We build and lease robot welding cells, and our own fitters keep them running at the customers' sites.
We need a six-axis arc welding arm, floor mounted, to work with the control cabinet we already buy.

1. Volume: 400 arms a year.
2. Payload 5 kg, centred up to 100 mm ahead of the tool face and 50 mm off its axis. Also a 120 N wire feeder at the elbow and a 200 N wire reel on the turning part above the base.
3. Reach 1,423 mm from the base's upright axis to the wrist centre. The base must turn through 280° and the elbow through 250°.
4. At least 140°/s on the first three axes and 350°/s on the last three.
5. Repeatability ±0.05 mm at the tool face.
6. A clear 50 mm passage for the torch hose, from behind the elbow through the tool face. The last 150 mm of the wrist must enter a 150 mm round opening.
7. Mass up to 140 kg.
8. IP54, among spatter and grinding dust.
9. The arm holds its position when power fails. A runaway at full speed and load must be brought to rest without breaking the arm.
10. It must fit:
   - bed plate: four M16 on a 232 mm square;
   - tool: six M5 and one 5 mm pin on a 70 mm circle;
   - feeder and reel brackets: four M8 on 44 by 30 mm;
   - lifting: M10 eyebolts;
   - cabinet: size 10B motor plug, M23 data plug.
11. The wrist's leads, and the surface the hose drags over behind the elbow, can be renewed on site without pulling the other axes' leads.
12. Price aim: €12,000 without cabinet.
13. The maker should have machining, gear cutting, sheet work, welding, painting and assembly, with outside foundries, forges, moulders, printers, stampers and electronics suppliers.

# The design

**What the arm has to hold up**

The arm stretched level with everything aboard is close to the worst static case. I budget 20 kg for the link arm, 18.8 for the elbow, 12.8 for the forearm and 4 for the wrist head. These are estimates until parts are weighed. The feeder adds 12 kg at the elbow.

A2: 9.81 × (20×0.28 + 30.8×0.65 + 12.8×1.0 + 4×1.32 + 5×1.52) ≈ 500 N m. With the elbow bent a little, so that the parts off its axis stand out further, A2 needs about 520 N m and A3 about 160 (estimates).

A1 carries no gravity torque on a level floor. It has to accelerate about 70 kg m² (estimate). Its 1,100 N m peak gives 16 rad/s², so the 140°/s asked takes about 0.15 s.

**Links that add up to 1,423 mm**

A2 stands 180 mm out and 400 mm up. The link is 600 mm, the forearm 620 mm, and the forearm's line lies 170 mm off A3. Reach is 180 + 600 + √(620² + 170²) = 1,423 mm. The offset leaves the hose a straight way in behind the elbow, past the A3 drive.

| Choice | Taken | Alternative | Why it loses |
|---|---|---|---|
| Elbow drive | Motor and reducer at the elbow | Parallel link from the column | It locks in line within 180°; 250° is asked |
| Main reducers | Cycloidal | Planetary, 3 arcmin of play | 0.00087 × 1,423 = 1.2 mm at full reach |
| A6 motor | In the forearm, by belt | On the wrist head | The 5:1 ring gear alone gives 0.32×5×0.8 = 1.3 N m; 2.5 is needed. Its leads would also cross A5 |
| A6 reduction | Bevel pair and ring gear | Hollow strain-wave unit | With this bore it is 146 mm across before any housing, and it costs more |
| Arm harness | Round the joints | Through A2's centre | The reducer's 22 mm bore holds its input gear; the hose is 28 mm |
| Housings | Sand cast | Die cast | Ten sets of dies are too much for 400 arms a year |

The elbow drive has a price: 8.7 kg at 0.6 m takes 51 N m of A2's torque.

**Six drives against their loads**

Rated output is motor torque × ratio × 0.8, or the reducer's limit if that is lower.

| Axis | Motor | Ratio | Static need, N m | Rated, N m |
|---|---|---|---|---|
| A1 | 1.2 kW | 90/22 × 32.5 = 133 | – | 370 |
| A2 | 2 kW | 121 | 520 | 600 |
| A3 | 1 kW | 111 | 160 | 220 |
| A4 | 0.3 kW | 80/28 × 30 = 86 | 20 | 36 |
| A5 | 0.3 kW | 26/16 × 50 = 81 | 19 | 24 |
| A6 | 0.15 kW | 3 × 2 × 5 = 30 | 2.5 | 7.5 |

A4 and A5 share one motor type, which helps price and spares. Every motor has a brake that closes without current.

Each main reducer's output is centred by its pilot and clocked by a diamond pin. Friction carries the torque. On A2, 12 screws × 27 kN × 0.12 × 0.052 m = 2,020 N m against a 1,500 N m peak. Hardened washers spread the screw load on the cast aluminium.

At the link arm's waist, 110 mm high with walls of 12 mm and more, the same peak gives under 20 MPa of bending stress. A stop on A2 with the motor driving, 49 kN × 0.126 m = 6,200 N m, gives under 85; the casting yields at about 165. Stiffness sets that section, not strength.

**Keeping 50 mm open through the wrist**

A4 turns on a hollow strain-wave unit of 57 mm bore. A fixed steel tube, 55 mm outside and 50 inside, keeps the hose off the fast input. Behind it an acetal sleeve takes the rubbing. An aluminium liner carries the hose on past the wrist motors.

The A5 and A6 motors lie across the forearm above the hose. Each drives a 9 mm belt under a side cover. A5's belt pulls only 0.55 N m / 12.7 mm = 43 N.

A6 ends in a ring gear of 90 teeth, module 0.8, round the hollow flange. At the 20 N m peak its teeth carry 20/0.036 = 556 N, about 230 MPa at the pinion's root, so both gears are hardened. The pinion runs in an eccentric cartridge: turning it sets the spur mesh, sliding it sets the bevel mesh.

**Stops for a runaway**

On A1 to A3 a 25 mm steel pin meets a polyurethane buffer backed by a cast abutment. The buffers push back with up to 35 kN (an estimate). On A2 that bends the pin to 35,000 × 24 / 1,534 ≈ 550 MPa, and to at least 770 if the motor still drives. 42CrMo4 of this size, as usually heat treated, starts to yield at 750, so the three pins are hardened and tempered to 38–42 HRC, where it yields above 1,000. A4 has no room for two buffers in the pin's path, so its pin pushes a slide with a buffer at each end. On A5 a pad on the wrist head meets the buffers.

**Leads that twist**

Fourteen leads hang in a loop inside the base and rise through a 48 mm tube on the A1 line. About 0.9 m is free, so 155° of turn twists them by 172° a metre. Robot cable is rated for 180.

A 28 mm hose then runs along the link arm under a steel guard. Over A3 it is 550 mm long where the stretched arm needs 490.

The wrist's leads coil 2.25 turns round the A4 shaft inside a drum. Those of the motors part from the arm's harness at connectors on the elbow's lid; the earth lead ends on a stud on the A4 gear case.

**Making 400 a year**

| Pieces | Material | Process and what it asks |
|---|---|---|
| Base, column, link arm, elbow, forearm, wrist head, drum, board box, two belt covers | Aluminium A356, T6 | Sand cast, milled; drafted walls, stock on machined faces |
| Gears, A2 and A3 input shafts, flange, stop pins | 42CrMo4 | Turned, teeth hobbed; hardened or heat treated. Blind keyways end in an undercut |
| A6 input shaft; stop slide | 42CrMo4 | Turned; milled |
| Cable tube, A4 shaft, seal tube, hub, trunnion, cartridge, spacers, nut | Steel C45 | Turned; the seal track is hardened and ground |
| Gear case, hose clamps, stop housing | Aluminium 6061-T6 | Milled from plate |
| Pulleys, bearing cap, liner | Aluminium 6061-T6 | Turned; belt grooves cut |
| Hose sleeve, guide ring | Acetal | Turned |
| Lids | Aluminium 5052-H32 | Laser cut |
| Connector and motor plates; guard, washers | S235; DC01 | Laser cut; guard bent |
| Coil guide | PA12 | Printed from powder, no tool |
| Gaskets | Closed-cell foam | Die cut; where screws pass through, steel rings limit the squeeze |

Motors, reducers, bevel gears, belts, bearings, seals, buffers and connectors are bought.

**Building it up, and getting back in**

The column, with its A1 reducer, goes on the base. Then come the A1 motor, the A2 drive, the link arm and the elbow. The A4 gear case and reducer go on the elbow's front; the A4 motor and hose sleeve go in from behind. Shaft and drum follow. The leads that run in the drum go in before the forearm closes it; then come the wrist head, belts, covers and the rest of the harness.

For service, the sleeve pulls out of the elbow's rear once its set screw is drawn back.

**Check against the brief**

- Volume: the processes suit 400 a year without casting dies or injection moulds. The brief's shops and suppliers cover all but hardening, blackening and zinc plating, which need outside firms.
- Payload, feeder and reel: static torque met on every axis. A2's 520 of 600 N m and A5's 19 of 24 are the thinnest margins.
- Reach: met, 1,423 mm. Base 310° for 280 asked, elbow 280° for 250: met.
- Speed: met. At rated motor speed the slowest main axis gives 148°/s for 140 asked and the slowest wrist axis 365°/s for 350.
- Repeatability: to be tested. A1's gear pair adds 0.04 mm of play at full reach. A6 has 2.4 arcmin: 0.02 mm at the tool's screw circle, but 0.07 mm at a wire tip 100 mm off the axis. That is the price of leaving out a precision reducer; the buyer must say whether the welds allow it, and if not, A6 needs one, which at 146 mm before any housing also needs a wider wrist opening than 150 mm. The main reducers' own play comes on top: its limit must be agreed with their maker.
- Passage: met in the bores, 50 mm at the narrowest; not shown in the wrist head's window, cast 51.5 mm wide with 0.5 to spare on one side. Sand castings stray more, so it must be milled. How the hose bends at A5's ±140° is to be tested.
- Wrist opening: met; the widest place, at the A5 stop pad, needs 134 mm of the 150.
- Mass: not shown until the parts are weighed; the 126 kg budget is 14 under the limit.
- IP54: to be tested. The front flange seal is a special size, so fitters must stock it.
- Holding: to be tested; runaway: not met while a motor still drives. Every motor has a brake, but its holding torque must be proved. A motor that still drives adds to the load on the stops: on A2 its 1,500 / 0.126 = 12 kN push on through the buffer's whole stroke, so the 35 kN become at least 12 + √(12² + 35²) = 49. The pin stands that, at 49,000 × 24 / 1,534 ≈ 770 MPa, and yields only above 1,000 × 1,534 / 24 = 64 kN, but the buffers, the abutments and the pins' seats in the castings are sized without the motor's push. Before release they must be made to stand each motor driving at its peak torque: first the buffers, from their measured force over stroke, then the castings and the pins, from the force that this gives. The model doesn't have this change yet: it still shows the weaker stops.
- Interfaces: met in size, with four M16 holes on 232 mm, six M5 and a 5 mm pin on 70, M8 on 44 by 30, M10 eyebolt threads, 10B and M23 sockets. The cabinet's pin layout and signals must be had from the buyer.
- Repair: met for the sleeve. For the wrist's leads, to be tested: they unplug by themselves, but the wrist head, liner and forearm come off first, and their clip and grommet in the drum must be reached past leads that stay.
- Price: not costed; quotes for castings and bought parts must be set against the €12,000. Sand castings, the geared A6 and the shared wrist motor serve it.

Two more weak spots remain. The A1 leads twist close to their rating: they need 155/180 = 0.86 m free, which the harness drawing must fix. The elbow's lid boss is thicker than the 8 mm wall round it, so it needs its own risers and a check of the first castings.

design.py (build123d, millimetres) builds the pieces and their assembly, and ends with product, the parts list, where each made piece names the folder of its shop programs. Its other words: bodies: what moves as one, the first standing still; joins: how the copies of a body hold; joints: a tree, each at 0 in the pose drawn; couples: gears, screws, belts and cables; cables: drawn only; order: each copy with the way it comes from, and how far; show: about six seconds of the product at work; stands: false if it is held, hung or bolted down; mounted: what a wall, door or bench holds; carries: the load of its use; yearly: how many are made in a year; spec: the ratings, loads, sizes and flows of such a product; drives: what moves each axis; tools: tool points with their payload. Part 1 of 5:

FILE: design.py
"""Six-axis hollow-wrist arc welding arm: 5 kg payload, 1423 mm reach, 50 mm hose passage."""

import math
from bisect import bisect
from collections import namedtuple
from functools import cache
from itertools import accumulate

from build123d import *


# ---------------------------------------------------------------- axes
A2_OUT, A2_UP, LINK, OFFSET, FOREARM, WRIST = 180, 400, 600, 170, 620, 200
POSE = {"A1": 0, "A2": -150, "A3": 140, "A4": 0, "A5": 56, "A6": 0}
LIMITS = {"A1": (-155, 155), "A2": (-180, 65), "A3": (-110, 170), "A4": (-165, 165), "A5": (-140, 140)}
HOSE_BORE = 50

Servo = namedtuple("Servo", "square length flange pilot pcd screw shaft reach key end_screw grams")
A1_SERVO = Servo(96, 185, 10, 80, 100, 6, 19, 40, 6, 6, 6200)
A2_SERVO = Servo(110, 195, 12, 95, 115, 8, 19, 40, 6, 6, 9000)
A3_SERVO = Servo(80, 165, 9, 70, 90, 6, 14, 30, 5, 5, 4000)
WRIST_SERVO = Servo(50, 112, 5, 40, 58, 4, 8, 18, 3, 3, 1100)
A6_SERVO = Servo(40, 100, 5, 30, 46, 4, 8, 18, 3, 3, 700)
SPIGOT, SHOULDER = 2.5, 4  # a motor's pilot and shaft shoulder, from its flange
OIL_SEAL = {A1_SERVO: (21, 35, 4), WRIST_SERVO: (10, 18, 4)}  # the shafts of the A1 and A4 motors stand in grease, so these sizes are ordered with a seal

Cycloid = namedtuple("Cycloid", "outer pcd screw flange pilot nose height carrier carrier_pcd carrier_screw cranks sun bore ratio grams")  # grams: case, carrier, bearing, crankshaft, disc, input gear
A1_GEAR = Cycloid(222, 206, 8, 22, 176, 182, 54, 160, 132, 10, 58, 38, 66, 32.5, (4030, 4900, 310, 175, 1580, 255))
A2_GEAR = Cycloid(184, 168, 8, 22, 150, 150, 40, 130, 104, 8, 39, 13, 22, 121, (2310, 3610, 250, 200, 680, 35))
A3_GEAR = Cycloid(146, 132, 6, 20, 118, 118, 36, 100, 78, 6, 29, 13, 22, 111, (1460, 1970, 190, 90, 275, 35))
PILOT_DEPTH, PLANETS, CARRIER_SEAT = 12, (-26, -19), 3  # along a reducer: the first two from its mounting face, the last from its output face
CASE_ANGLES = tuple(range(15, 360, 30))
CASE_THREAD, MOTOR_THREAD = {8: 20, 6: 17}, 15  # depths in the castings: for a reducer's screws, by their size, and for a main motor's
CARRIER_ANGLES = [120 * k + a for k in range(3) for a in (24, 48, 72, 96)]
CARRIER_WASHERS, CARRIER_DOWEL = {10: (20, 10.5, 2), 8: (16, 8.4, 1.6), 6: (12, 6.4, 1.6)}, (8, 16)  # ISO 7089, hardened: under 200 MPa on the casting at full preload
DIAMOND_HEAD, DIAMOND_LAND = 7.96, 1.6  # the pilot centres a carrier, so its dowel is a diamond pin, pressed in with the lands across the radius

Wave = namedtuple("Wave", "outer pcd screw angles flange nose nose_end output height output_pcd output_count recess ratio grams")  # grams: case, bearing, flexspline, generator
A4_GEAR = Wave(146, 134, 5, CASE_ANGLES, 18, 122, 27, 112, 30, 97, 8, 80, 30, (1200, 130, 650, 725))
A5_GEAR = Wave(79, 71, 4, range(0, 360, 60), 8, 63, 16, 50, 18, 26, 6, 0, 50, (240, 45, 160, 50))
A4_THROUGH, A4_KEEPERS = CASE_ANGLES[:5] + CASE_ANGLES[7:], CASE_ANGLES[5:7]  # ten screws go on into the elbow; two keep the gear case on the reducer

# ---------------------------------------------------------------- gears and belts
# Free play: 0.04 mm at full reach on A1; 2.4 arcmin on A6, whose two meshes are set with the pinion cartridge. Each pair is lapped together on the bench.
Teeth = namedtuple("Teeth", "module count backlash")  # backlash: off each gear's teeth, in modules
A1_PINION, A1_WHEEL = Teeth(1.5, 22, 0.02), Teeth(1.5, 90, 0.02)
A4_PINION, A4_WHEEL = Teeth(1, 28, 0.02), Teeth(1, 80, 0.02)
A6_PINION, A6_RING = Teeth(0.8, 18, 0.01), Teeth(0.8, 90, 0.01)
BEVEL_PINION, BEVEL_WHEEL, BEVEL_FACE = Teeth(1, 15, 0.01), Teeth(1, 30, 0.01), 5
SPLINE = Teeth(1, 16, 0.06)
A1_CENTRES, A4_CENTRES, A6_CENTRES = (a.module * (a.count + b.count) / 2 for a, b in ((A1_PINION, A1_WHEEL), (A4_PINION, A4_WHEEL), (A6_PINION, A6_RING)))
BELT_PITCH, BELT_WIDTH, BELT_BACK, CORD_LINE = 5, 9, 1.7, 0.57  # HTD 5M
MOTOR_PULLEY, A5_PULLEY, A6_PULLEY = 16, 26, 48
GROOVE_DEPTH, GROOVE_ROOT, GROOVE_TIP, GROOVE_FLARE = 2.16, 1.6, 0.48, 6  # HTD 5M groove: depth, radii and flank angle
PULLEY_RIM, PULLEY_END = 8.5, 18.5  # from the forearm's side face

# ---------------------------------------------------------------- base
STOCK = 3  # on cast faces that are machined
FOOT, FOOT_HIGH, FLOOR_BOLTS, BASE_TOP = 324, 18, 232, 216
DECK_UNDER, TUNNEL_HALF, TUNNEL_TOP, TUNNEL_REAR, PANEL_LEAN = 154, 90, 160, -322, 30
PANEL, PANEL_WINDOW, PANEL_SCREWS, PANEL_THICK = (104, 146), (70, 112), (88, 130), 4.76  # window and screws
BOX_AT, BOX_TURN, BOX, BOX_DEEP, BOX_NECK, BOX_SEAT = (-168, -145, 115), 60, (156, 102), 66, (-10, 16), -85.5
BOX_SCREWS, BOARD, BOARD_SCREWS, BOARD_UP, BOARD_HOLE = (136, 82), (114, 84), (104, 74), 20, 28
BOARD_SOCKETS = [(x, -27) for x in range(-40, 31, 10)]  # six resolvers, data and supply, zeroing probe
GASKET, GASKET_GAP, LID_THICK = 1.5, 1, 3.04  # foam, squeezed by a third
GASKET_STOP = {4: 8, 5: 10}  # steel rings in the gaskets, by screw size
BASE_RIBS, BASE_WALL, TUNNEL_WALL = (-130, -45, 45, 130), 17, 14
# A1 is greased from the bottom of its reducer, through a way in the deck, until grease comes out of the port above its pinion; it is drained the same way
DRAIN_ANGLE, DRAIN_RADIUS, DRAIN_MOUTH, DRAIN_UP, DRAIN_BORE, DRAIN_RING = 120, 42, 143.5, 156, 6, 8
HARNESS, GRIP_AT = 27, (-135, -22.5, 143)  # the fourteen leads that pass A1, as one round bundle

# ---------------------------------------------------------------- column
TABLE_UNDER, TABLE_RADIUS, A1_MOTOR_UP = 220, 145, 305
DECK = TABLE_UNDER - A1_GEAR.height
A1_WHEEL_UP, A1_ROOF, A1_TUBE, A1_PORT_AT = 248, 265, (55, 48), (-48.5, A1_CENTRES, 280)
A2_FACE, A2_MOTOR_FACE, A2_BARREL = -46, 35, 104
REEL_PAD, REEL_SCREWS, COLUMN_EYES = (0, A1_CENTRES + 49, 279), (44, 30), [(-100, 80, 249.5), (-100, -80, 249.5), (A2_OUT, 4, 499)]  # 4 x M8; for DIN 580 M10 eyebolts

# ---------------------------------------------------------------- end stops and zeroing marks
# A steel pin meets a buffer end on, and a cast abutment backs the buffer. At full speed and load A1, A2 and A3 bring 240, 170 and 95 J,
# which the buffers take within two fifths of their length, at up to 35, 35 and 22 kN.
Stop = namedtuple("Stop", "radius buffer stud")  # the pin's path; the buffer's diameter and length; its thread
A1_STOP, A2_STOP, A3_STOP = Stop(174, 35, 8), Stop(126, 35, 8), Stop(96, 28, 6)
STOP_PIN, STOP_OUT, STUD_LONG, OVERRUN = (25, 75), 28, 10, 2  # overrun: degrees from a limit to its buffer
# A4 leaves no room for two buffers in the pin's path: the pin meets the nose of a slide, which carries one at each end, in a housing on the drum.
# They take 38 J in 12.5 mm, at 6 kN.
A4_STOP_RADIUS, A4_STOP_PIN, A4_STOP_OUT, A4_STROKE = 64, (12, 45), 19, 14
A4_BUFFER, A4_BUFFER_LONG = Stop(A4_STOP_RADIUS, 20, 6), 30
SLIDE, SLIDE_NOSE, SLIDE_FILLET, SLIDE_PLAY = (36, 24), (22, 11), 7, 0.1  # slide: long, square; nose: long, thick
STOP_HOUSING, STOP_HOUSING_SCREWS, STOP_HOUSING_DOWEL = (122, 34, 30), (109, 20), (6, 16)
STOP_HOUSING_SLOT = (7, 6.02)  # for the second dowel, which only clocks the housing
# On A5 a pad on the far cheek meets a buffer end on, and a wedge on the far beam backs the buffer. They take 15 J in 10 mm, at 3 kN.
A5_STOP, A5_BUFFER_LONG, A5_BUFFER_AT, A5_STRIKER = Stop(102, 20, 6), 25, 49, 34  # striker: its faces, from the A6 line
A1_GAUGE_RADIUS, A2_GAUGE_RADIUS, A3_GAUGE_RADIUS, A2_NOTCH_ANGLE, A3_NOTCH_ANGLE = 133, 115, 92, 240, 30
NOTCH_PIN, GAUGE_REACH = (10, 20), 16

# ---------------------------------------------------------------- link arm: rows of x, z0, z1, then depth from the inner face, fullness and parting
LINK_INNER, LINK_THICK, LINK_PARTING, LINK_WALL, HUB_FLOOR = A2_FACE - A2_GEAR.height, 72, 24, 12, 15  # wall and floor
LINK_ROWS = [(x, -half, half, low, high, n, LINK_PARTING) for x, half, low, high, n in (
    (-90, 90, 1, 62, 5), (12, 89, 1, 63, 5), (110, 74, 1, 68, 5), (200, 60, 1, 71, 5), (330, 55, 1, 71, 5),
    (470, 57, 1, 69, 5), (590, 69, 1, 58, 5), (670, 70, 1, 56, 5))]
LINK_HUBS = [(0, 61, 76, LINK_THICK), (LINK, 45, 59, LINK_THICK - 6)]  # x, recess, rim, height
CLAMP_STATIONS, GUARD, GUARD_THICK = (175, 385), (260, 84, 38), 1.52
HOSE, CLAMP = 28, (24, 62, 38, 46)  # clamp: thick, wide, high, between its screws

# ---------------------------------------------------------------- slack loops of the harness, each in the frame of the link that carries it
HOSE_UP, SMALL_HOSE = CLAMP[2] / 2 - 2, 21
REAR_LOOP = [(-162, -24, 328), (-190, -78, 307), (-168, -134, 277), (-115, -156, 258)]
A2_LOOP = [(54, -172, 241), (114, -181, 251), (163, -188, 292)], [(-14, -102, 27), (38, -97, -7), (92, -92, -13)]
# Over A3 the hose is 550 long from clamp to drum; with the arm stretched out and bends of three diameters it needs 490.
A3_LOOP = [(446, -95, 10), (498, -124, 15), (544, -155, -2), (577, -172, -39)], [(68, -251, 74), (103, -218, 105), (133, -171, 109), (149, -126, 97)]
ELBOW_LOOP = [(152, 0, -3), (143, 17, -49), (118, 56, -69), (91, 94, -50), (79, 107, -4), (82, 99, 32)]
FITTING, FITTING_PITCH, FITTING_LONG = 32, 1.5, 22  # split conduit fittings, whose holes pass the motor plugs
# The ways of the leads through the split grommets, as (place, diameter)
COLUMN_WAYS = [(Rot(0, 0, 72 * k) * Pos(9, 0, 0), d) for k, d in enumerate((8, 5, 8, 5, 4))]
WRIST_WAYS = [(Rot(0, 0, 72 * k) * Pos(5.5, 0, 0), d) for k, d in enumerate((5, 5, 5, 5, 3.5))]
LID_WAYS, CHIN_WAYS = [(Pos(x, 0, 0), 5) for x in (3.5, -3.5)], [(p, 5) for p in (Rot(0, 0, 90 * k) * Pos(4.5, 0, 0) for k in range(4))]
COLUMN_HOLE, LID_HOLE, WRIST_HOLE = 32, 16, 20

# ---------------------------------------------------------------- elbow and drum: stations from the inner to the outer outline, half width, fullness
A3_FACE, A3_MOTOR_FACE, A3_BARREL, ELBOW_FRONT = LINK_INNER + A3_GEAR.height, 22, 80, 100
ELBOW_STATIONS = [((103, 50), (103, 251), 80, 80, 2.4), ((96, 48), (50, 240), 78, 78, 2.5), ((90, 43), (-6, 200), 71, 71, 2.7),
                  ((84, 33), (-54, 130), 61, 61, 3), ((78, 17), (-76, 58), 52, 52, 3.5), ((72, -6), (-72, -6), 46, 46, 4)]
ELBOW_LID_AT, ELBOW_LID, ELBOW_LID_THICK, ELBOW_OPENING, LID_PORT_PCD = (22, 74, 124), 84, 4.76, 58, 36
# The A4 motor and the hose sleeve go in and out at the back of the elbow, under a lid that leans with the dome
REAR_LID, REAR_LID_AT, REAR_LID_DOWN, REAR_LID_LEAN, REAR_RIM = (160, 86, 34), -20, 32, 30, 15  # at: where its pad crosses the A4 line; down: its middle, from there
REAR_LID_SCREWS = [Pos(x, way * y, 0) for x, y in ((28, 30), (-28, 35.5), (-84, 35.5)) for way in (1, -1)]
SLEEVE, SLEEVE_SCREW_AT, SLEEVE_SPOT = 56, 90.5, 1.5
SEAL_TUBE, SEAL_TUBE_LONG, SEAL_FLANGE, SEAL_FLANGE_FLAT, SEAL_PCD, SEAL_ANGLES = 55, 64, (80, 4), 28.5, 68, (40, 110, 250, 320)
FEEDER_PAD, FEEDER_PAD_SIZE, FEEDER_SCREWS = (61, 80, 195), (64, 48), (44, 30)  # 4 x M8 for the wire feeder's bracket
CASE_THICK, CASE_WALL, CASE_OUTER, CASE_LOBE = 24, 6, 151, (54, 86)
CASE_SLOT = (7, 5.02)  # one dowel places the gear case; the other only clocks it, in a slot along the line of the two
DRUM_LONG, DRUM_RADIUS, CHIN = 125, 80, (82, 76, 118)  # chin: long, wide, deep
DRUM_SEAL, SLEEVE_SEAL, SLEEVE_RING, MOTOR_RING = (148, 4), (SEAL_TUBE, 68, 8), SEAL_TUBE - 1, (43, 1.5)
A4_OUTPUT = ELBOW_FRONT + CASE_THICK + A4_GEAR.height

# ---------------------------------------------------------------- forearm
FOREARM_REAR, REAR_WALL, SIDE, FORK_ROOT, FORK, NOSE = 228, 12, 76, 435, (-50, 61), 47
FOREARM_TOP = [(249, 45), (256, 78), (285, 86), (380, 80), (440, 68), (520, 57), (580, 50)]
FOREARM_BOTTOM = [(595, -42), (560, -31), (510, -26), (450, -30), (400, -41), (350, -59), (312, -79), (268, -80), (251, -52)]
A5_MOTOR_AT, A6_MOTOR_AT = (302, 52), (386, 47)  # for belts 750-5M-9 and 640-5M-9
PLATE_THICK, COVER_DEEP, COVER_WALL = 4.76, 26, 3.5
COVER_SCREWS = [(276, -60), (335, -44), (266, 8), (410, -18), (455, 28), (538, 14)]
A4_SHAFT_PCD, A4_SHAFT_SPIGOT, GUIDE_SEAT, GUIDE_GROOVE, BELLY = 72, 62, 82, 76, 62
A4_NECK, A4_HEAD, LEAD_RADIUS = 72, (84, 15), 46  # the wrist leads coil round the A4 shaft's neck, and leave past its head
LINER, LINER_LIP = 53, (165, 168)  # the lip that the liner stands on, in the A4 shaft
COIL_GUIDE, COIL_GUIDE_WALL, COIL_BRIM, COIL_GUIDE_PCD, COIL_SLOT = (113, 23), 2, (142, 2.5), 97, 55  # the brim shuts the coil off from the A4 stop; slot: degrees

# ---------------------------------------------------------------- swing housing and flange
CHEEKS, CHEEK_HUB, WINDOW, HEAD, HEAD_END = (-44, 59), 33, (-26, 25.5), 47, 184
THIN_BEARING, HEAD_BEARINGS, RING_GEAR_AT, PINION_BEARINGS = (60, 78, 10), (144, 172), (128, 138), (22, 111)
RING_GEAR_SEAT, FLANGE_NUT, NUT_PITCH, NUT_FROM, CAP_GAP = 58, 68, 1, 138.5, 0.7  # the gap is more than the rings' widths stray, so the cap always nips them
BEVEL_ROOM, TRUNNION_PCD, TRUNNION_ANGLES, CAP_PCD = 40, 49, (45, 90, 135, 225, 270, 315), 86
CARTRIDGE, CARTRIDGE_FROM, ECCENTRIC = 22, 11, 0.15  # turning it sets the spur mesh, sliding it the bevel mesh
A5_HUB, A5_SPIGOT, A5_NOTCH_AT, A5_DOWEL_RADIUS = 62, 14, -57.5, 22
FLANGE, FLANGE_PCD, FLANGE_THICK = 80, 70, 8


# ================================================================ places: z points out of the face
def facing(way, across):
    return lambda x, y, z: Location(Plane((x, y, z), across, way))


up, down = facing((0, 0, 1), (1, 0, 0)), facing((0, 0, -1), (1, 0, 0))
near, far = facing((0, -1, 0), (1, 0, 0)), facing((0, 1, 0), (1, 0, 0))
front, rear = facing((1, 0, 0), (0, 0, 1)), facing((-1, 0, 0), (0, 0, 1))
FLIP = Rot(180, 0, 0)


def ring(place, pcd, angles):
    """Places on a bolt circle; angles is a list or a count."""
    angles = [360 * (k + 0.5) / angles for k in range(angles)] if isinstance(angles, int) else angles
    return [place * Rot(0, 0, a) * Pos(pcd / 2, 0, 0) for a in angles]


def corners(place, x, y):
    return [place * Pos(i * x / 2, j * y / 2, 0) for i, j in ((1, 1), (-1, 1), (-1, -1), (1, -1))]


def at(place, z):
    return place * Pos(0, 0, z)


def radial(place, angle, radius):
    return place * Rot(0, 0, angle) * Pos(radius, 0, 0) * Rot(0, 90, 0)


# ================================================================ sculpted bodies
def section(x, y0, y1, z0, z1, n, mid, slope):
    """The outline across X at x: y0 to y1 wide at height mid, z0 to z1 high; n is its fullness, slope its draft from mid."""
    y, half, edges = (y0 + y1) / 2, (y1 - y0) / 2, []
    for high in (z1 - mid, z0 - mid):
        lean = min(slope * abs(high), 0.6 * half)
        turns = [k * math.pi / 400 for k in range(401)]
        rise = [abs(math.sin(t)) ** (2 / n) if 0 < k < 400 else 0 for k, t in enumerate(turns)]
        fine = [Vector(x, y + (half - lean * r) * math.copysign(abs(math.cos(t)) ** (2 / n), math.cos(t)), mid + high * r) for t, r in zip(turns, rise)]
        run = [0, *accumulate((b - a).length for a, b in zip(fine, fine[1:]))]
        spots = [(bisect(run, s := run[-1] * k / 12) - 1, s) for k in range(1, 12)]
        points = [fine[0], *(fine[i] + (fine[i + 1] - fine[i]) * ((s - run[i]) / (run[i + 1] - run[i])) for i, s in spots), fine[-1]]
        ways = [Vector(0, -lean, way * high).normalized() * (run[-1] / 12) for way in (1, -1)]
        edges.append(Edge.make_spline(points, ways, parameters=list(range(13)), scale=False))
    return Wire(edges)


def rounded(row, depth, about):
    """Rows that close an end over depth, as a barrel about "y" or "z"."""
    x, y0, y1, z0, z1, n, mid = row
    y, out = (y0 + y1) / 2, []
    for f in (0.12, 0.2, 0.3, 0.4, 0.5, 0.6, 0.7, 0.8, 0.87, 0.93, 0.97, 0.99, 1):
        fy, fz = (1, f) if about == "y" else (f, 1 - (1 - f) ** 4 * 0.6)
        out.append((x + depth * (1 - math.sqrt(1 - f * f)), y + (y0 - y) * fy, y + (y1 - y) * fy, mid + (z0 - mid) * fz, mid + (z1 - mid) * fz, n, mid))
    return out


def even(rows, count):
    """Rows at even steps, on curves that pass through the given ones and never overshoot them."""
    steps = [math.hypot(b[0] - a[0], max(abs(v - u) for u, v in zip(a[1:5], b[1:5]))) for a, b in zip(rows, rows[1:])]
    rates = [[(v - u) / h for u, v in zip(a, b)] for a, b, h in zip(rows, rows[1:], steps)]
    slopes = [rates[0], *([2 * p * q / (p + q) if p * q > 0 else 0 for p, q in zip(a, b)] for a, b in zip(rates, rates[1:])), rates[-1]]
    out = []
    for i in range(count):
        s, k = i * sum(steps) / (count - 1), 0
        while k < len(steps) - 1 and s > steps[k]:
            s, k = s - steps[k], k + 1
        t, h = s / steps[k], steps[k]
        out.append([(1 + 2 * t) * (1 - t) ** 2 * a + t * (1 - t) ** 2 * h * p + t * t * (3 - 2 * t) * b + t * t * (t - 1) * h * q
                    for a, b, p, q in zip(rows[k], rows[k + 1], slopes[k], slopes[k + 1])])
    return out


def body(rows, start=None, end=None, at=Plane.XY, count=30, draft=2):
    """A smooth solid along X through rows (x, y0, y1, z0, z1, fullness, parting); start and end are (depth, axis) of a round end."""
    rows = (rounded(rows[0], *start) if start else rows[:1]) + rows[1:-1] + (rounded(rows[-1], -end[0], end[1])[::-1] if end else rows[-1:])
    return Solid.make_loft([at * section(*r, math.tan(math.radians(draft))) for r in even(rows, count)])


def fan(stations, wall=0, draft=2):
    """A smooth solid that bends in the XZ plane, through stations (one end, other end, width to -y, width to +y, fullness); wall gives the room inside."""
    wires = []
    for ax, az, bx, bz, to_near, to_far, n in even([(*a, *b, *rest) for a, b, *rest in stations], 11):
        long = math.hypot(bx - ax, bz - az)
        plane = Plane((ax, 0, az), (bz - az, 0, ax - bx), (0, -1, 0))
        wires.append(plane * section(0, wall, long - wall, wall - to_far, to_near - wall, n, 0, math.tan(math.radians(draft))))
    return Solid.make_loft(wires)


def slab(levels, place=Location()):
    """A drafted block through rounded rectangles (z, centre x, long, wide, corner radius)."""
    with BuildPart(mode=Mode.PRIVATE) as block:
        for z, x, long, wide, radius in levels:
            with BuildSketch(Plane.XY.offset(z)), Locations((x, 0)):
                RectangleRounded(long, wide, radius)
        loft(ruled=True)
    return block.part.moved(place)


def spun(outline, place=Location()):
    """A solid of revolution about z through points (diameter, z) or (diameter, z, corner radius)."""
    with BuildPart(mode=Mode.PRIVATE) as solid:
        with BuildSketch(Plane.XZ.rotated((0, 0, 37))) as half:  # the seam lies off the parting
            Polygon(*[(p[0] / 2, p[1]) for p in outline], align=None)
            for d, z, radius in (p for p in outline if len(p) == 3):
                fillet(half.vertices().sort_by_distance((d / 2, z, 0))[0], radius)
        revolve(axis=Axis.Z)
    return solid.part.moved(place)


def tube(outer, inner, z0, z1, place=Location()):
    return spun([(inner, z0), (outer, z0), (outer, z1), (inner, z1)], place)


def boss(place, d, parting, face, radius=4):
    """A round boss that ends at face and is drafted from the parting, both measured along the place's z."""
    return spun([(0, parting), (d + 0.07 * abs(face - parting), parting), (d, face, radius), (0, face)], place)


def ridge(place, size=420, draft=2):
    """What lies beyond a face that is drafted both ways from the place's XZ plane."""
    drop = size / 2 * math.tan(math.radians(draft))
    with BuildPart(mode=Mode.PRIVATE) as wedge:
        with BuildSketch(Plane.YZ):
            Polygon((0, 0), (size / 2, -drop), (size / 2, 40), (-size / 2, 40), (-size / 2, -drop), align=None)
        extrude(amount=size / 2, both=True)
    return wedge.part.moved(place)


# ================================================================ machined features: each cuts the part in hand, and is noted for its program
Cut = namedtuple("Cut", "kind name places sizes")
CUTS = []
PITCH = {3: 0.5, 4: 0.7, 5: 0.8, 6: 1, 8: 1.25, 10: 1.5}
CLEARANCE = {3: 3.4, 4: 4.5, 5: 5.5, 6: 6.6, 8: 9, 10: 11, 16: 18}
COUNTERBORE = {3: 6.5, 4: 8, 5: 10, 6: 11, 8: 15, 10: 18}
DRIVEN, TIGHT, SNUG = 0.03, 0.02, 0.01  # off a bore that grips a pin, a large bearing, a small bearing
POINT, LEAD_IN = 0.3, 0.5  # a drill's point, in diameters; the chamfer at a seat's mouth


def take(kind, name, places, shape, **sizes):
    places = places if isinstance(places, list) else [places]
    CUTS.append(Cut(kind, name, places, sizes))
    add([shape.moved(p) for p in places], mode=Mode.SUBTRACT)


def faced(name, place, long, wide, over=12):
    """An open flat face."""
    take("face", name, place, Solid.make_box(long, wide, over, Plane((-long / 2, -wide / 2, 0))), long=long, wide=wide, over=over)


def pocket(name, places, long, wide, radius, depth=0, over=1):
    take("pocket", name, places, slab([(-depth, 0, long, wide, radius), (over, 0, long, wide, radius)]), long=long, wide=wide, radius=radius, depth=depth, over=over)


def bored(name, places, d, depth=0, over=1, seat=False):
    """A round pocket; a seat is finished to H7 and has a lead-in."""
    mouth = [(d, -LEAD_IN), (d + 2 * LEAD_IN, 0), (0, 0)] if seat else [(d, over), (0, over)]
    take("bore", name, places, spun([(0, -depth), (d, -depth), *mouth]), d=d, depth=depth, over=over, seat=seat)


def spot_faced(name, places, d, over=8):
    take("spot", name, places, Solid.make_cylinder(d / 2, over), d=d, over=over)


def drill_shape(d, depth, over):
    return [(0, -depth - POINT * d), (d, -depth), (d, over), (0, over)]


def drilled(name, places, d, depth, over=0, sunk=0):
    outline = drill_shape(d, depth, over)
    take("drill", name, places, spun(outline[:2] + [(d, (d - sunk) / 2), (sunk + 1, 0.5), (0, 0.5)] if sunk else outline), d=d, depth=depth, over=over, sunk=sunk)


def reamed(name, places, d, depth, over=0, seat=False):
    pilot, mouth = round(d) - (0.5 if d > 13 else 0.2), [(d, -LEAD_IN), (d + 2 * LEAD_IN, 0), (0, 0)] if seat else [(d, over), (0, over)]
    take("ream", name, places, spun([*drill_shape(pilot, depth + 1, 0)[:2], (pilot, -depth), (d, -depth), *mouth]), d=d, depth=depth, over=over, pilot=pilot, seat=seat)


def slotted(name, place, long, wide, depth):
    """A slot for a dowel, along the place's x; both flanks are finished to size."""
    with BuildPart(mode=Mode.PRIVATE) as slot:
        with BuildSketch():
            SlotOverall(long, wide)
        extrude(amount=-depth)
    take("slot", name, place, slot.part, long=long, wide=wide, depth=depth)


def tapped(name, places, d, depth, pitch=None, over=0):
    pitch = pitch or PITCH[d]
    core, drill_depth = round(d - pitch + 0.01, 1), depth + 3 * pitch
    take("tap", name, places, spun([*drill_shape(core, drill_depth, 0)[:2], (core, -depth), (d, -depth), (d, over), (0, over)]),
         d=d, depth=depth, pitch=pitch, core=core, drill_depth=drill_depth, over=over)


def turned(start, outside, inside=(), edge=0.4, taper=0, track=-1):
    """A stepped round piece along z from start: outside and inside are (diameter, where it ends); corners that stand out are chamfered.
    taper: the length of a 20 degree lead-in for a seal's lip, at the far end of the outside step numbered track; if negative, at its near end."""
    def line(steps, way):
        points, zs, ds = [], [start] + [z for _, z in steps], [d for d, _ in steps]
        for k, d in enumerate(ds):
            for z, other, toward in ((zs[k], ds[k - 1] if k else None, 1), (zs[k + 1], ds[k + 1] if k + 1 < len(ds) else None, -1)):
                broken = d and (other is None or way * (d - other) > 2.4 * edge and (way > 0 or d > 12))
                points += [(d - way * 2 * edge, z), (d, z + toward * edge)][::toward] if broken else [(d, z)]
        return points

    outer, inner = line(outside, 1), line(inside or [(0, outside[-1][1])], -1)
    if taper:
        seal = outside[track][0]
        corner = [k for k, (d, _) in enumerate(outer) if d == seal][taper > 0]
        rim = corner + (1 if taper > 0 else -1)
        end = outer[rim][1]
        outer[corner], outer[rim] = (seal, end - taper), (round(seal - 2 * abs(taper) * math.tan(math.radians(20)), 1), end)
    CUTS.append(Cut("turn", "", [], dict(outer=outer, inner=inner)))
    add(spun(outer + inner[::-1]))


def grooved(outer, floor, z, wide):
    take("groove", "groove", Location(), tube(outer + 1, floor, z - wide / 2, z + wide / 2), outer=outer, floor=floor, z=z, wide=wide)


def threaded(d, pitch, z0, z1, inside=False):
    """A thread that is cut on the lathe; it is left plain, at its major diameter."""
    CUTS.append(Cut("thread", "thread", [Location()], dict(d=d, pitch=pitch, z0=z0, z1=z1, inside=inside)))


def ring_groove(name, place, bore, cord):
    """In a face, for an O-ring: squeezed by 23%, it fills three quarters."""
    d, wide, depth = bore + cord, round(1.33 * cord, 1), round(0.77 * cord, 2)
    take("ring", name, place, tube(d + wide, d - wide, -depth, 0), d=d, wide=wide, depth=depth)


def cross_hole(d, z, pin):
    drilled("cross pin", front(d / 2, 0, z), pin, d + 1, 1)


def key_top(d, wide):
    return d / 2 + 0.4 * wide


def keyway(d, wide, z0, z1):
    """DIN 6885, in a hub."""
    to = key_top(d, wide) + 0.2
    take("keyway", "keyway", Location(), Solid.make_box(to, wide + 0.02, z1 - z0, Plane((0, -wide / 2 - 0.01, z0))), wide=wide + 0.02, to=to, z0=z0, z1=z1)


def blind_keyway(servo):
    """In a hub on a motor's shaft; it ends in an undercut, for the slotting tool to run out."""
    end, floor = SHOULDER + round(1.45 * servo.shaft), math.ceil(2 * key_top(servo.shaft, servo.key) + 1)
    take("undercut", "undercut", Location(), tube(floor, servo.shaft - 1, end, end + 3), bore=servo.shaft, floor=floor, z=end + 1.5, wide=3)
    keyway(servo.shaft, servo.key, SHOULDER, end + 2)


def flank(module, count, backlash, tip=1, root=1.25):
    """Radius and half angle of an involute tooth, from root to tip."""
    pitch, pressure = module * count / 2, math.radians(20)
    base, involute = pitch * math.cos(pressure), lambda a: math.tan(a) - a
    half = lambda r: (math.pi / 2 - backlash) / count + involute(pressure) - involute(math.acos(min(base / r, 1)))
    low, high = max(base, pitch - root * module), pitch + tip * module
    return [(r, half(r)) for r in [pitch - root * module] * (low == base) + [low, (low + high) / 2, high]]


def gear_outline(teeth, tip=1, root=1.25):
    side, edges = flank(*teeth, tip, root), []
    at = lambda k, r, a: Vector(r * math.cos(2 * math.pi * k / teeth.count + a), r * math.sin(2 * math.pi * k / teeth.count + a))
    for k in range(teeth.count):
        rise, fall = [at(k, r, -a) for r, a in side], [at(k, r, a) for r, a in side]
        edges += [Edge.make_three_point_arc(*rise[-3:]), Edge.make_line(rise[-1], fall[-1]), Edge.make_three_point_arc(*fall[-3:]), Edge.make_line(fall[0], at(k + 1, side[0][0], -side[0][1]))]
        edges += [Edge.make_line(*p[:2]) for p in (rise, fall) if len(p) > 3]
    return Face(Wire(edges))


def tip_diameter(teeth):
    return teeth.module * (teeth.count + 2)


def hobbed(teeth, z0, z1):
    gaps = Face(Wire.make_circle(tip_diameter(teeth) / 2 + 1), [gear_outline(teeth, tip=1.1).outer_wire()])
    take("hob", "teeth", Pos(0, 0, z0), Solid.extrude(gaps, (0, 0, z1 - z0)), teeth=teeth, z0=z0, z1=z1)


def back_faced(name, place, d, depth, wide, through):
    """A flat seat on the hidden side of a wall, or a groove in it, reached through its bore."""
    take("back", name, place, tube(d, 0, -depth - wide, -depth), d=d, depth=depth, wide=wide, through=through)


def zero_notch(place, d=4):
    """A conical dimple."""
    drilled("zero notch", place, d, 0.2)


def earth_stud(places, d, over=4):
    spot_faced("earth seats", places, 14, over)
    tapped("earth studs", places, d, 2.4 * d)


def carrier_dowel(face, gear):
    """On a reducer's output face."""
    return face * Pos(gear.carrier / 2 - 7, 0, 0)


# ================================================================ base
A1_MOUNT = down(0, 0, TABLE_UNDER)
A1_CARRIER_SCREWS = ring(down(0, 0, DECK_UNDER), A1_GEAR.carrier_pcd, CARRIER_ANGLES)
A1_ABUTMENT = round(A1_STOP.radius * math.sin(math.radians(180 - LIMITS["A1"][1] - OVERRUN)) - STOP_PIN[0] / 2 - A1_STOP.buffer, 1)  # half its thickness
A1_BUFFERS = [side(10 - A1_STOP.radius, way * A1_ABUTMENT, BASE_TOP - 19) for side, way in ((near, -1), (far, 1))]
A1_DOWEL = carrier_dowel(up(0, 0, DECK), A1_GEAR)
A1_NOTCH = up(0, -A1_GAUGE_RADIUS, BASE_TOP)
FLOOR_HOLES = corners(up(0, 0, FOOT_HIGH), FLOOR_BOLTS, FLOOR_BOLTS)  # for M16
BASE_EARTH = down(-42, 0, DECK_UNDER)
DRAIN_PLUG, (DRAIN_RISER,) = radial(up(0, 0, DRAIN_UP), DRAIN_ANGLE, DRAIN_MOUTH), ring(up(0, 0, DECK), 2 * DRAIN_RADIUS, [DRAIN_ANGLE])
HARNESS_GRIP = down(*GRIP_AT) * Rot(0, 0, -90)
PANEL_FOOT = 40
PANEL_AT = Pos(TUNNEL_REAR + 2, 0, PANEL_FOOT) * Rot(0, PANEL_LEAN - 90, 0) * Pos(66, 0, -STOCK)
BOX_PLACE = near(*BOX_AT) * Rot(0, 0, BOX_TURN)
NECK_LONG = BOX_SEAT - BOX_AT[1]
BOX_FOOT = BOX_PLACE * Pos(*BOX_NECK, -NECK_LONG)
NECK_PCD, NECK_BORE = 58, 40


def tunnel(wall, low):
    """The housing behind the base, or with wall the room in it."""
    lean, more = math.tan(math.radians(PANEL_LEAN)), 0.3 * wall  # only the leaning wall, which takes the panel's seat, is thicker than the rest
    rows = [(low, TUNNEL_REAR), (PANEL_FOOT - more / lean, TUNNEL_REAR + 2), (TUNNEL_TOP - wall, TUNNEL_REAR + 2 + more + lean * (TUNNEL_TOP - wall - PANEL_FOOT))]
    with BuildPart(mode=Mode.PRIVATE) as housing:
        add(slab([(z, (x + wall - 80) / 2, -80 - x - wall, 2 * (TUNNEL_HALF - wall) - 0.04 * z, 22 - wall) for z, x in rows]))
        fillet(housing.edges().group_by(Axis.Z)[-1], max(14 - wall, 4))
    return housing.part


@cache
def base_body():
    with BuildPart(mode=Mode.PRIVATE) as base:
        add(slab([(-STOCK, 0, FOOT, FOOT, 110), (FOOT_HIGH + 2, 0, FOOT - 2, FOOT - 2, 109)]))
        fillet(base.edges().group_by(Axis.Z)[-1], 3)
        add(spun([(0, 0), (294, 0), (284, BASE_TOP + STOCK), (0, BASE_TOP + STOCK)]))
        for angle in (0, 90, 270):  # flat buttresses between the floor bolts
            add(slab([(0, 138, 34, 116, 12), (126, 137, 30, 108, 11), (156, 131, 16, 70, 7)], Rot(0, 0, angle)))
        add(tunnel(0, -STOCK))
        add(spun([(0, DECK + 6), (176, DECK + 6), (188, DECK - 1), (246, DECK - 1, 6), (250, BASE_TOP + STOCK), (0, BASE_TOP + STOCK)]), mode=Mode.SUBTRACT)  # well of the A1 reducer
        add(slab([(TUNNEL_TOP - 4, 0, 57, 2 * A1_ABUTMENT + 9, 5), (BASE_TOP - 1, 0, 53, 2 * A1_ABUTMENT + 5, 3)], Pos(13 - A1_STOP.radius, 0, 0)))  # abutment of the A1 buffers
    return base.part


@cache
def base_rooms():
    with BuildPart(mode=Mode.PRIVATE) as room:
        add(spun([(0, -30), (295 - 2 * BASE_WALL, -30), (286 - 2 * BASE_WALL, DECK_UNDER - 2, 10), (0, DECK_UNDER - 2)]))
        add(tunnel(TUNNEL_WALL, -30))
        add([slab([(8, 136, 36, 10, 4), (DECK_UNDER, 120, 76, 14, 6)], Rot(0, 0, a)) for a in BASE_RIBS], mode=Mode.SUBTRACT)  # ribs under the deck
        add(slab([(DRAIN_UP - 10, 86, 106, 16, 7), (DECK_UNDER, 86, 108, 18, 8)], Rot(0, 0, DRAIN_ANGLE)), mode=Mode.SUBTRACT)  # rib round the drain's way
        add(boss(HARNESS_GRIP, 18, -12, 2, 2), mode=Mode.SUBTRACT)
    return [room.part]


def make_base():
    with BuildPart() as base:
        add(base_body())
        add(base_rooms(), mode=Mode.SUBTRACT)
        faced("floor face", down(-82, 0, 0), 500, FOOT + 10)
        spot_faced("carrier screw seats", A1_CARRIER_SCREWS, CARRIER_WASHERS[10][0] + 2, 4)
        drilled("carrier screws", A1_CARRIER_SCREWS, CLEARANCE[10], 20)
        spot_faced("earth seat", BASE_EARTH, 14, 4)
        tapped("earth screw", BASE_EARTH, 4, 7)
        spot_faced("grip seat", HARNESS_GRIP, 20, 4)
        tapped("grip screw", HARNESS_GRIP, 6, 16)
        reamed("floor pins", [down(0, way * 147, 0) for way in (1, -1)], 10, 14)
        faced("rim", up(0, 0, BASE_TOP), 296, 296)
        bored("reducer clearance", up(0, 0, DECK + CARRIER_SEAT), 190, 0, 5)
        bored("carrier pilot", up(0, 0, DECK + CARRIER_SEAT), A1_GEAR.carrier, CARRIER_SEAT, seat=True)
        reamed("carrier dowel", A1_DOWEL, CARRIER_DOWEL[0] - DRIVEN, CARRIER_DOWEL[1] / 2)
        bored("cable way", up(0, 0, DECK), A1_TUBE[1], 16)
        spot_faced("drain ring seat", at(DRAIN_RISER, -1.6), DRAIN_RING + 4.5, 2)
        drilled("drain riser", DRAIN_RISER, DRAIN_BORE, DECK - DRAIN_UP)
        tapped("drain plug", DRAIN_PLUG, 10, 11.5, 1, 1)
        drilled("drain way", DRAIN_PLUG, 9, DRAIN_MOUTH - DRAIN_RADIUS + 2)
        spot_faced("floor bolt seats", FLOOR_HOLES, 31, 4)
        drilled("floor bolts", [at(p, -FOOT_HIGH) * FLIP for p in FLOOR_HOLES], CLEARANCE[16], FOOT_HIGH + 3)
        spot_faced("buffer seats", A1_BUFFERS, A1_STOP.buffer + 2, 5)
        tapped("buffer studs", A1_BUFFERS, A1_STOP.stud, STUD_LONG + 2)
        reamed("notch pin", A1_NOTCH, NOTCH_PIN[0], NOTCH_PIN[1] - 2)
        bored("box seat", BOX_FOOT, 80, 0, 6)
        bored("box opening", BOX_FOOT, NECK_BORE, 16)
        tapped("box screws", ring(BOX_FOOT, NECK_PCD, 4), 5, 15)
        pocket("panel seat", PANEL_AT, PANEL[0] + 4, PANEL[1] + 4, 10, 0, 5)
        pocket("panel opening", PANEL_AT, *PANEL_WINDOW, 10, 16)
        tapped("panel screws", corners(PANEL_AT, *PANEL_SCREWS), 5, 16)
    return base.part


def box_outline(wall, z):
    return (z, 0, BOX[0] - 2 * wall, BOX[1] - 2 * wall, 12 - wall)


@cache
def box_body():
    with BuildPart(mode=Mode.PRIVATE) as hollow:
        add(slab([box_outline(7, 7), box_outline(5, BOX_DEEP + 2)]))
        for (x, y), high in ((BOX_SCREWS, BOX_DEEP + 2), (BOARD_SCREWS, BOARD_UP - 2)):  # corner posts
            add([slab([(7, 0, 53 + 0.06 * high, 53 + 0.06 * high, 8), (high, 0, 53, 53, 6.5)], p) for p in corners(Location(), x + 40, y + 40)], mode=Mode.SUBTRACT)
    with BuildPart(mode=Mode.PRIVATE) as box:
        add(slab([box_outline(-2, 0), box_outline(0, BOX_DEEP + 2)]))
        add(hollow.part, mode=Mode.SUBTRACT)
        add([boss(p, 8, 1, BOARD_UP + 2, 1) for p in corners(Location(), *BOARD_SCREWS)])
        add(boss(down(*BOX_NECK, 0), 72, 0, NECK_LONG + 2, 1))
    return box.part


@cache
def box_rooms():
    return [spun([(0, -NECK_LONG - 22), (NECK_BORE - 2, -NECK_LONG - 22), (NECK_BORE, 0), (NECK_BORE - 1, 27), (0, 27)], Pos(*BOX_NECK, 0))]


NECK_SCREWS = ring(up(*BOX_NECK, 3), NECK_PCD, 4)
PROBE_SOCKET = front(BOX[0] / 2, BOARD_SOCKETS[-1][1] + 7, 46)


def make_board_box():
    with BuildPart() as box:
        add(box_body())
        add(box_rooms(), mode=Mode.SUBTRACT)
        faced("neck face", down(*BOX_NECK, -NECK_LONG), 84, 84)
        faced("rim", up(0, 0, BOX_DEEP), BOX[0] + 10, BOX[1] + 10)
        tapped("lid screws", corners(up(0, 0, BOX_DEEP), *BOX_SCREWS), 4, 10)
        spot_faced("board seats", corners(up(0, 0, BOARD_UP), *BOARD_SCREWS), 9, 3)
        tapped("board screws", corners(up(0, 0, BOARD_UP), *BOARD_SCREWS), 3, 8)
        spot_faced("neck screw seats", NECK_SCREWS, COUNTERBORE[5], 6)
        drilled("neck screws", [at(p, -NECK_LONG - 3) * FLIP for p in NECK_SCREWS], CLEARANCE[5], NECK_LONG + 3.5)
        spot_faced("probe socket seat", PROBE_SOCKET, 20, 3)
        tapped("probe socket", PROBE_SOCKET, 12, 9, 1)
    return box.part


# ================================================================ rotating column
COLUMN_STATIONS = [((-132, 236), (172, 236), 62, 33, 4), ((-116, 300), (186, 262), 60, 33, 4), ((-58, 346), (206, 288), 56, 33, 4),
                   ((12, 390), (228, 312), 51, 33, 4), ((72, 448), (244, 330), 46, 33, 4), ((116, 470), (250, 338), 42, 32, 4)]
A2_MOUNT, A2_MOTOR = near(A2_OUT, A2_FACE, A2_UP), far(A2_OUT, A2_MOTOR_FACE, A2_UP)
A1_MOTOR = up(0, A1_CENTRES, A1_MOTOR_UP)
A1_STOP_PIN = A1_MOUNT * Pos(A1_STOP.radius, 0, 0)
A1_GAUGE = up(0, -A1_GAUGE_RADIUS, BASE_TOP + 3 + GAUGE_REACH)
A2_FREE = -LIMITS["A2"][0], 360 - LIMITS["A2"][1]  # the sector that the stop pin never enters
A2_NOTCH, = ring(A2_MOUNT, 2 * A2_GAUGE_RADIUS, [A2_NOTCH_ANGLE])
COLUMN_EARTHS = [up(75, 105, 249.5), up(22, -122, 249.5)]
HARNESS_EXIT, EXIT_BORE = Pos(-112, 0, 328) * Rot(0, -72, 0), 46
LEAD_HOLE = far(75, 33, 320)
TABLE_CLAMP = near(-45, -140, 253)
COLUMN_PLUGS = [rear(*A1_PORT_AT)] + [radial(near(A2_OUT, -20, A2_UP), a, A2_BARREL - 1) for a in (90, -30)]
INPUT_SEAL = {A2_SERVO: (38, 52, 7), A3_SERVO: (28, 40, 7)}
TUBE_SEAL = (A1_TUBE[0], 68, 8)


def clamp_screws(place):
    return [place * Pos(0, way * CLAMP[3] / 2, 0) for way in (1, -1)]


def barrel(place, radius, face, back, back_radius):
    """A joint's housing along y, widest at the parting."""
    return spun([(0, -back), (2 * back_radius, -back, 12), (2 * radius, 0), (2 * radius - 4, STOCK - face, 4), (0, STOCK - face)], place)


def buffer_seats(mount, gear, stop, free):
    """The faces of a joint's abutment, in the gap under the link arm; each looks at the pin that comes from its side."""
    turn, high = OVERRUN + math.degrees(math.asin((stop.buffer + STOP_PIN[0]) / 2 / stop.radius)), gear.height - 3.5 - stop.buffer / 2
    return [mount * Rot(0, 0, end + way * turn) * Pos(stop.radius - 2, way * stop.buffer / 2, high) * Rot(way * 90, 0, 0) for end, way in zip(free, (1, -1))]


def abutment(mount, gear, stop, free, parting):
    """A curved rib round a barrel, from one buffer to the other."""
    turn, top = OVERRUN + math.degrees((1.5 * stop.buffer + STOP_PIN[0]) / 2 / stop.radius), gear.height - 3
    with BuildPart(mode=Mode.PRIVATE) as rib:
        for z in (parting, top):
            with BuildSketch(Plane.XY.offset(z)):
                SlotArc(Edge.make_circle(stop.radius - 9, start_angle=free[0] + turn, end_angle=free[1] - turn), stop.buffer + 20 + 0.06 * (top - z))
        loft(ruled=True)
    return rib.part.moved(mount)


def buffer_rooms(seats, stop, long, inward):
    """The middles of the pockets before the abutment's faces, for the buffers and the pin."""
    return [seat * Rot(-way * 90, 0, 0) * Pos(-inward / 2, -way * long / 2, -stop.buffer / 2 - 0.5) for seat, way in zip(seats, (1, -1))]


A2_BUFFERS, A2_BUFFER_ROOM = buffer_seats(A2_MOUNT, A2_GEAR, A2_STOP, A2_FREE), (52, 0)


def gear_room(place, gear, face, floor):
    """The core of a reducer's chamber, with a print at each end."""
    return spun([(0, -floor - 62), (26, -floor - 62), (28, -floor), (gear.pilot - 50, -floor, 6), (gear.pilot - 8, -face - 32, 8), (gear.pilot - 8, -face), (gear.pilot - 10, 28 - face), (0, 28 - face)], place)


def reducer_seat(place, gear):
    bored("reducer pilot", place, gear.pilot, PILOT_DEPTH + 1, seat=True)
    tapped("reducer screws", ring(place, gear.pcd, CASE_ANGLES), gear.screw, CASE_THREAD[gear.screw])

def motor_seat(place, servo, over, radius=11, longer=0):
    pocket("motor face", place, servo.square + 4 + longer, servo.square + 4, radius, 0, over)
    bored("motor pilot", place, servo.pilot, SHOULDER, seat=True)
    tapped("motor screws", ring(place, servo.pcd, 4), servo.screw, MOTOR_THREAD)


def input_seal_seat(place, servo):
    shaft, outer, wide = INPUT_SEAL[servo]
    bored("seal seat", place * Pos(0, 0, -SHOULDER), outer, wide + 1, seat=True)
    bored("shaft way", place * Pos(0, 0, -SHOULDER - wide - 1), shaft + 4, 12)


def grease_ways(places, depth):
    tapped("grease plugs", places, 10, 11.5, 1, 1)
    drilled("grease ways", places, 7, depth)


def stops_seat(gear, stop, seats, room, notch):
    pocket("buffer seats", buffer_rooms(seats, stop, *room), stop.buffer + 18 + room[1], room[0], 9, 0, gear.height)
    tapped("buffer studs", seats, stop.stud, STUD_LONG + 2)
    spot_faced("notch pin seat", at(notch, gear.height - 5), 14, 4)
    reamed("notch pin", at(notch, gear.height - 5), NOTCH_PIN[0], NOTCH_PIN[1] - 3)


@cache
def column_body():
    rim = 2 * TABLE_RADIUS
    with BuildPart(mode=Mode.PRIVATE) as column:
        add(spun([(0, 208), (rim, 208), (rim, 249, 4), (rim - 66, 252, 14), (176, 276, 16), (0, 281)]))  # turntable
        add(fan(COLUMN_STATIONS))
        add(barrel(near(A2_OUT, 0, A2_UP), A2_BARREL, A2_FACE, 55, 90))
        add(slab([(0, 0, 102, 78, 12), (REEL_PAD[1] + STOCK, 0, 94, 70, 10)], far(0, 0, A1_MOTOR_UP - 32)))  # pad of the A1 motor and the wire reel
        add(abutment(A2_MOUNT, A2_GEAR, A2_STOP, A2_FREE, A2_FACE))
        add(slab([(-30, 0, 68, 76, 10), (0, 0, 71, 79, 11.5), (30, 0, 68, 76, 10)], near(A1_STOP.radius - 10, 0, 246)))  # lug of the A1 stop pin
        add(slab([(-100, 0, 22, 66, 7), (STOCK, 0, 17, 61, 6)], TABLE_CLAMP))  # rib of the hose clamp
        add(tube(EXIT_BORE + 14, 0, -62, 2, HARNESS_EXIT) - ridge(HARNESS_EXIT, 80))
        add(ridge(down(0, 0, TABLE_UNDER - 6), draft=1.2), mode=Mode.SUBTRACT)
    return column.part


@cache
def column_rooms():
    with BuildPart(mode=Mode.PRIVATE) as room:
        add(fan(COLUMN_STATIONS[:5], 8))
        add([spun([(0, 200), (500, 200), (500, 249), (228, 249), (176, 279), (0, 279)]), tube(2 * A2_BARREL - 26, 0, -80, 80, near(A2_OUT, 0, A2_UP)), tube(2 * A2_BARREL + 16, 0, -A2_FACE - 9, 80, near(A2_OUT, 0, A2_UP)),
             tube(2 * STOP_PIN[0], 0, -STOP_PIN[1] + 10, 0, A1_STOP_PIN), slab([(-9, 0, 70, 70, 16), (30, 0, 70, 70, 16)], buffer_rooms(A2_BUFFERS, A2_STOP, *A2_BUFFER_ROOM)[0])], mode=Mode.SUBTRACT)
        add(spun([(0, 180), (168, 180), (168, 231), (156, 245), (138, 246), (138, A1_ROOF - 3, 4), (A1_TUBE[1], A1_ROOF - 3), (A1_TUBE[1], 290), (0, 290)]))
        add(tube(EXIT_BORE, 0, -78, 36, HARNESS_EXIT))
        add(spun([(0, -53), (58, -53, 8), (58, -14, 6), (34, -12), (34, 30), (0, 30)], A1_MOTOR))
    return [max(room.solids(), key=lambda solid: solid.volume), gear_room(near(A2_OUT, 0, A2_UP), A2_GEAR, A2_FACE, 16)]


def make_column():
    with BuildPart() as column:
        add(column_body())
        add(column_rooms(), mode=Mode.SUBTRACT)
        faced("turntable face", down(25, 0, TABLE_UNDER), 370, 310)
        reducer_seat(A1_MOUNT, A1_GEAR)
        bored("planet room", down(0, 0, TABLE_UNDER + PILOT_DEPTH + 1), 164, 15)
        bored("wheel room", down(0, 0, A1_WHEEL_UP), 144, A1_ROOF - A1_WHEEL_UP)
        bored("tube seal seat", down(0, 0, A1_ROOF), TUBE_SEAL[1], TUBE_SEAL[2], seat=True)
        bored("tube way", down(0, 0, A1_ROOF + TUBE_SEAL[2]), 58, 7)
        reamed("stop pin", A1_STOP_PIN, STOP_PIN[0], STOP_PIN[1] - STOP_OUT)
        motor_seat(A1_MOTOR, A1_SERVO, 14, 17, 30)
        bored("pinion room", A1_MOTOR * Pos(0, 0, -SHOULDER), 40, 57)
        spot_faced("gauge seat", A1_GAUGE, 18, 30)
        tapped("gauge", A1_GAUGE, 8, 17, 1)
        pocket("clamp seat", TABLE_CLAMP, 30, 70, 9, 0, 5)
        tapped("clamp screws", clamp_screws(TABLE_CLAMP), 5, 14)
        bored("reducer face", A2_MOUNT, A2_GEAR.outer + 26, 0, A2_GEAR.height)
        reducer_seat(A2_MOUNT, A2_GEAR)
        stops_seat(A2_GEAR, A2_STOP, A2_BUFFERS, A2_BUFFER_ROOM, A2_NOTCH)
        motor_seat(A2_MOTOR, A2_SERVO, 22)
        input_seal_seat(A2_MOTOR, A2_SERVO)
        spot_faced("motor lead hole", at(LEAD_HOLE, -13), COLUMN_HOLE, 15)
        pocket("reel pad", far(*REEL_PAD) * Pos(0, -5, 0), 106, 60, 9, 0, 5)
        tapped("reel screws", corners(far(*REEL_PAD), *REEL_SCREWS), 8, 14)
        spot_faced("eyebolt seats", [up(*eye) for eye in COLUMN_EYES], 25, 7)
        tapped("eyebolts", [up(*eye) for eye in COLUMN_EYES], 10, 18)
        earth_stud(COLUMN_EARTHS, 5)
        grease_ways(COLUMN_PLUGS[:1], 24)
        grease_ways(COLUMN_PLUGS[1:], 36)
    return column.part


# ================================================================ link arm: x from A2 to A3, the inner face at y = 0
LINK_PLANE = Plane.XZ
LINK_HUB_PLACES = [near(x, 0, 0) for x, *_ in LINK_HUBS]
LINK_STOPS = [far(A2_STOP.radius, 0, 0), far(LINK - A3_STOP.radius, 0, 0)]
LINK_GAUGES = [near(-A2_GAUGE_RADIUS, 1 - GAUGE_REACH, 0), near(LINK + A3_GAUGE_RADIUS, 1 - GAUGE_REACH, 0)]
LINK_DOWELS = [carrier_dowel(far(x, 0, 0), gear) for (x, *_), gear in zip(LINK_HUBS, (A2_GEAR, A3_GEAR))]
LINK_EARTH = near(138, 5 - LINK_THICK, 28)
LINK_CLAMPS = [near(x, -LINK_THICK + 2, 0) for x in CLAMP_STATIONS]
LINK_WINDOWS = (232, 328)
CARRIER_SCREWS = {gear: ring(hub * Pos(0, 0, HUB_FLOOR), gear.carrier_pcd, CARRIER_ANGLES) for hub, gear in zip(LINK_HUB_PLACES, (A2_GEAR, A3_GEAR))}


@cache
def link_body():
    with BuildPart(mode=Mode.PRIVATE) as arm:
        add(body(LINK_ROWS, (90, "z"), (70, "z"), LINK_PLANE, 40))
        for place, (x, recess, rim, high), gear in zip(LINK_HUB_PLACES, LINK_HUBS, (A2_GEAR, A3_GEAR)):
            add(spun([(0, -STOCK - 3), (gear.carrier + 16, -STOCK - 3), (2 * rim + 10, LINK_PARTING), (2 * rim, high + STOCK), (0, high + STOCK)], place))
        for place, way in zip(LINK_GAUGES, (1, -1)):  # lugs of the zeroing gauges
            add(slab([(2, 0, 54, 22, 10), (LINK_PARTING, 0, 58, 26, 12), (LINK_PARTING + 3, 0, 56, 24, 11)], near(place.position.X + way * 15, 0, 0)))
        for place in LINK_CLAMPS:
            add(slab([(-12, 0, 38, 72, 9), (STOCK, 0, 28, 62, 6)], place))
    return arm.part


@cache
def link_rooms():
    rows = [(x, y0 + LINK_WALL, y1 - LINK_WALL, z0 + LINK_WALL, z1 - LINK_WALL - 2, n - 1, mid) for x, y0, y1, z0, z1, n, mid in LINK_ROWS[2:6]]
    with BuildPart(mode=Mode.PRIVATE) as room:
        add(body([(82, *rows[0][1:]), *rows[1:3], (536, *rows[3][1:4], 54, *rows[3][5:])], (20, "y"), (20, "y"), LINK_PLANE, 24))
        add([tube(STOP_PIN[0] + 20, 0, -LINK_THICK, 0, p) for p in LINK_STOPS] + [boss(s * FLIP, 14, -6, 21, 5) for s in (LINK_EARTH, *clamp_screws(LINK_CLAMPS[0]), *clamp_screws(LINK_CLAMPS[1]))], mode=Mode.SUBTRACT)
        for x in LINK_WINDOWS:
            add(slab([(40, 0, 62, 44, 20), (LINK_THICK + 22, 0, 58, 40, 18)], near(x, 0, 0)))
    recesses = [spun([(0, HUB_FLOOR + 2), (2 * recess, HUB_FLOOR + 2, 4), (2 * recess + 6, high + STOCK), (2 * recess + 2, high + 28), (0, high + 28)], near(x, 0, 0)) for x, recess, _, high in LINK_HUBS]
    return [room.part, *recesses]


def make_link_arm():
    with BuildPart() as arm:
        add(link_body())
        add(link_rooms(), mode=Mode.SUBTRACT)
        for (x, recess, rim, high), gear in zip(LINK_HUBS, (A2_GEAR, A3_GEAR)):
            faced("inner hub face", far(x, CARRIER_SEAT, 0), 2 * rim + 20, 2 * rim + 20)
            bored("carrier pilot", far(x, CARRIER_SEAT, 0), gear.carrier, CARRIER_SEAT, seat=True)
            bored("hub rim", near(x, -high, 0), 2 * rim + 6, 0, 5)
            spot_faced("carrier screw seats", CARRIER_SCREWS[gear], CARRIER_WASHERS[gear.carrier_screw][0] + 1, 9)
            drilled("carrier screws", CARRIER_SCREWS[gear], CLEARANCE[gear.carrier_screw], HUB_FLOOR + 1)
        reamed("carrier dowels", LINK_DOWELS, CARRIER_DOWEL[0] - DRIVEN, CARRIER_DOWEL[1] / 2)
        bored("stop pin faces", [at(p, -2.5) for p in LINK_STOPS], STOP_PIN[0] + 6, 0, 5)
        bored("stop pins", [at(p, -2.5) for p in LINK_STOPS], STOP_PIN[0], STOP_PIN[1] - STOP_OUT - 2.5, seat=True)
        earth_stud(LINK_EARTH, 5)
        spot_faced("gauge seats", LINK_GAUGES, 18, 14)
        tapped("gauges", LINK_GAUGES, 8, 16, 1)
        pocket("clamp seats", LINK_CLAMPS, 40, 74, 9, 0, 5)
        tapped("clamp screws", [s for p in LINK_CLAMPS for s in clamp_screws(p)], 5, 12)
    return arm.part


# ================================================================ elbow housing: origin on A3, x along the forearm
A3_MOUNT, A3_MOTOR = near(0, A3_FACE, 0), far(0, A3_MOTOR_FACE, 0)
A3_FREE = LIMITS["A3"][1] - 180, LIMITS["A3"][0] + 180
A3_BUFFERS, A3_BUFFER_ROOM = buffer_seats(A3_MOUNT, A3_GEAR, A3_STOP, A3_FREE), (116, 30)
A3_NOTCH, = ring(A3_MOUNT, 2 * A3_GAUGE_RADIUS, [A3_NOTCH_ANGLE])
HOSE_CLIP = far(68, 76, 76)
A4_MOUNT = front(ELBOW_FRONT, 0, OFFSET)
A4_SCREWS = ring(A4_MOUNT, A4_GEAR.pcd, A4_THROUGH)
ELBOW_LID_PLACE = far(*ELBOW_LID_AT)
ELBOW_LID_SCREWS = ring(ELBOW_LID_PLACE, ELBOW_LID - 12, 4)
LID_PORT, *WRIST_PORTS = ring(Location(), LID_PORT_PCD, range(126, 486, 72))  # the A4 motor's grommet, and the four sockets of the wrist harness
REAR_PAD = rear(REAR_LID_AT, 0, OFFSET) * Rot(0, REAR_LID_LEAN, 0)
MOTOR_WAY, MOTOR_WAY_UP = (57, 56, 8.5), OFFSET - A4_CENTRES - 1.5
SLEEVE_SCREW = up(SLEEVE_SCREW_AT, 0, OFFSET + SLEEVE / 2 - SLEEVE_SPOT)  # its tip
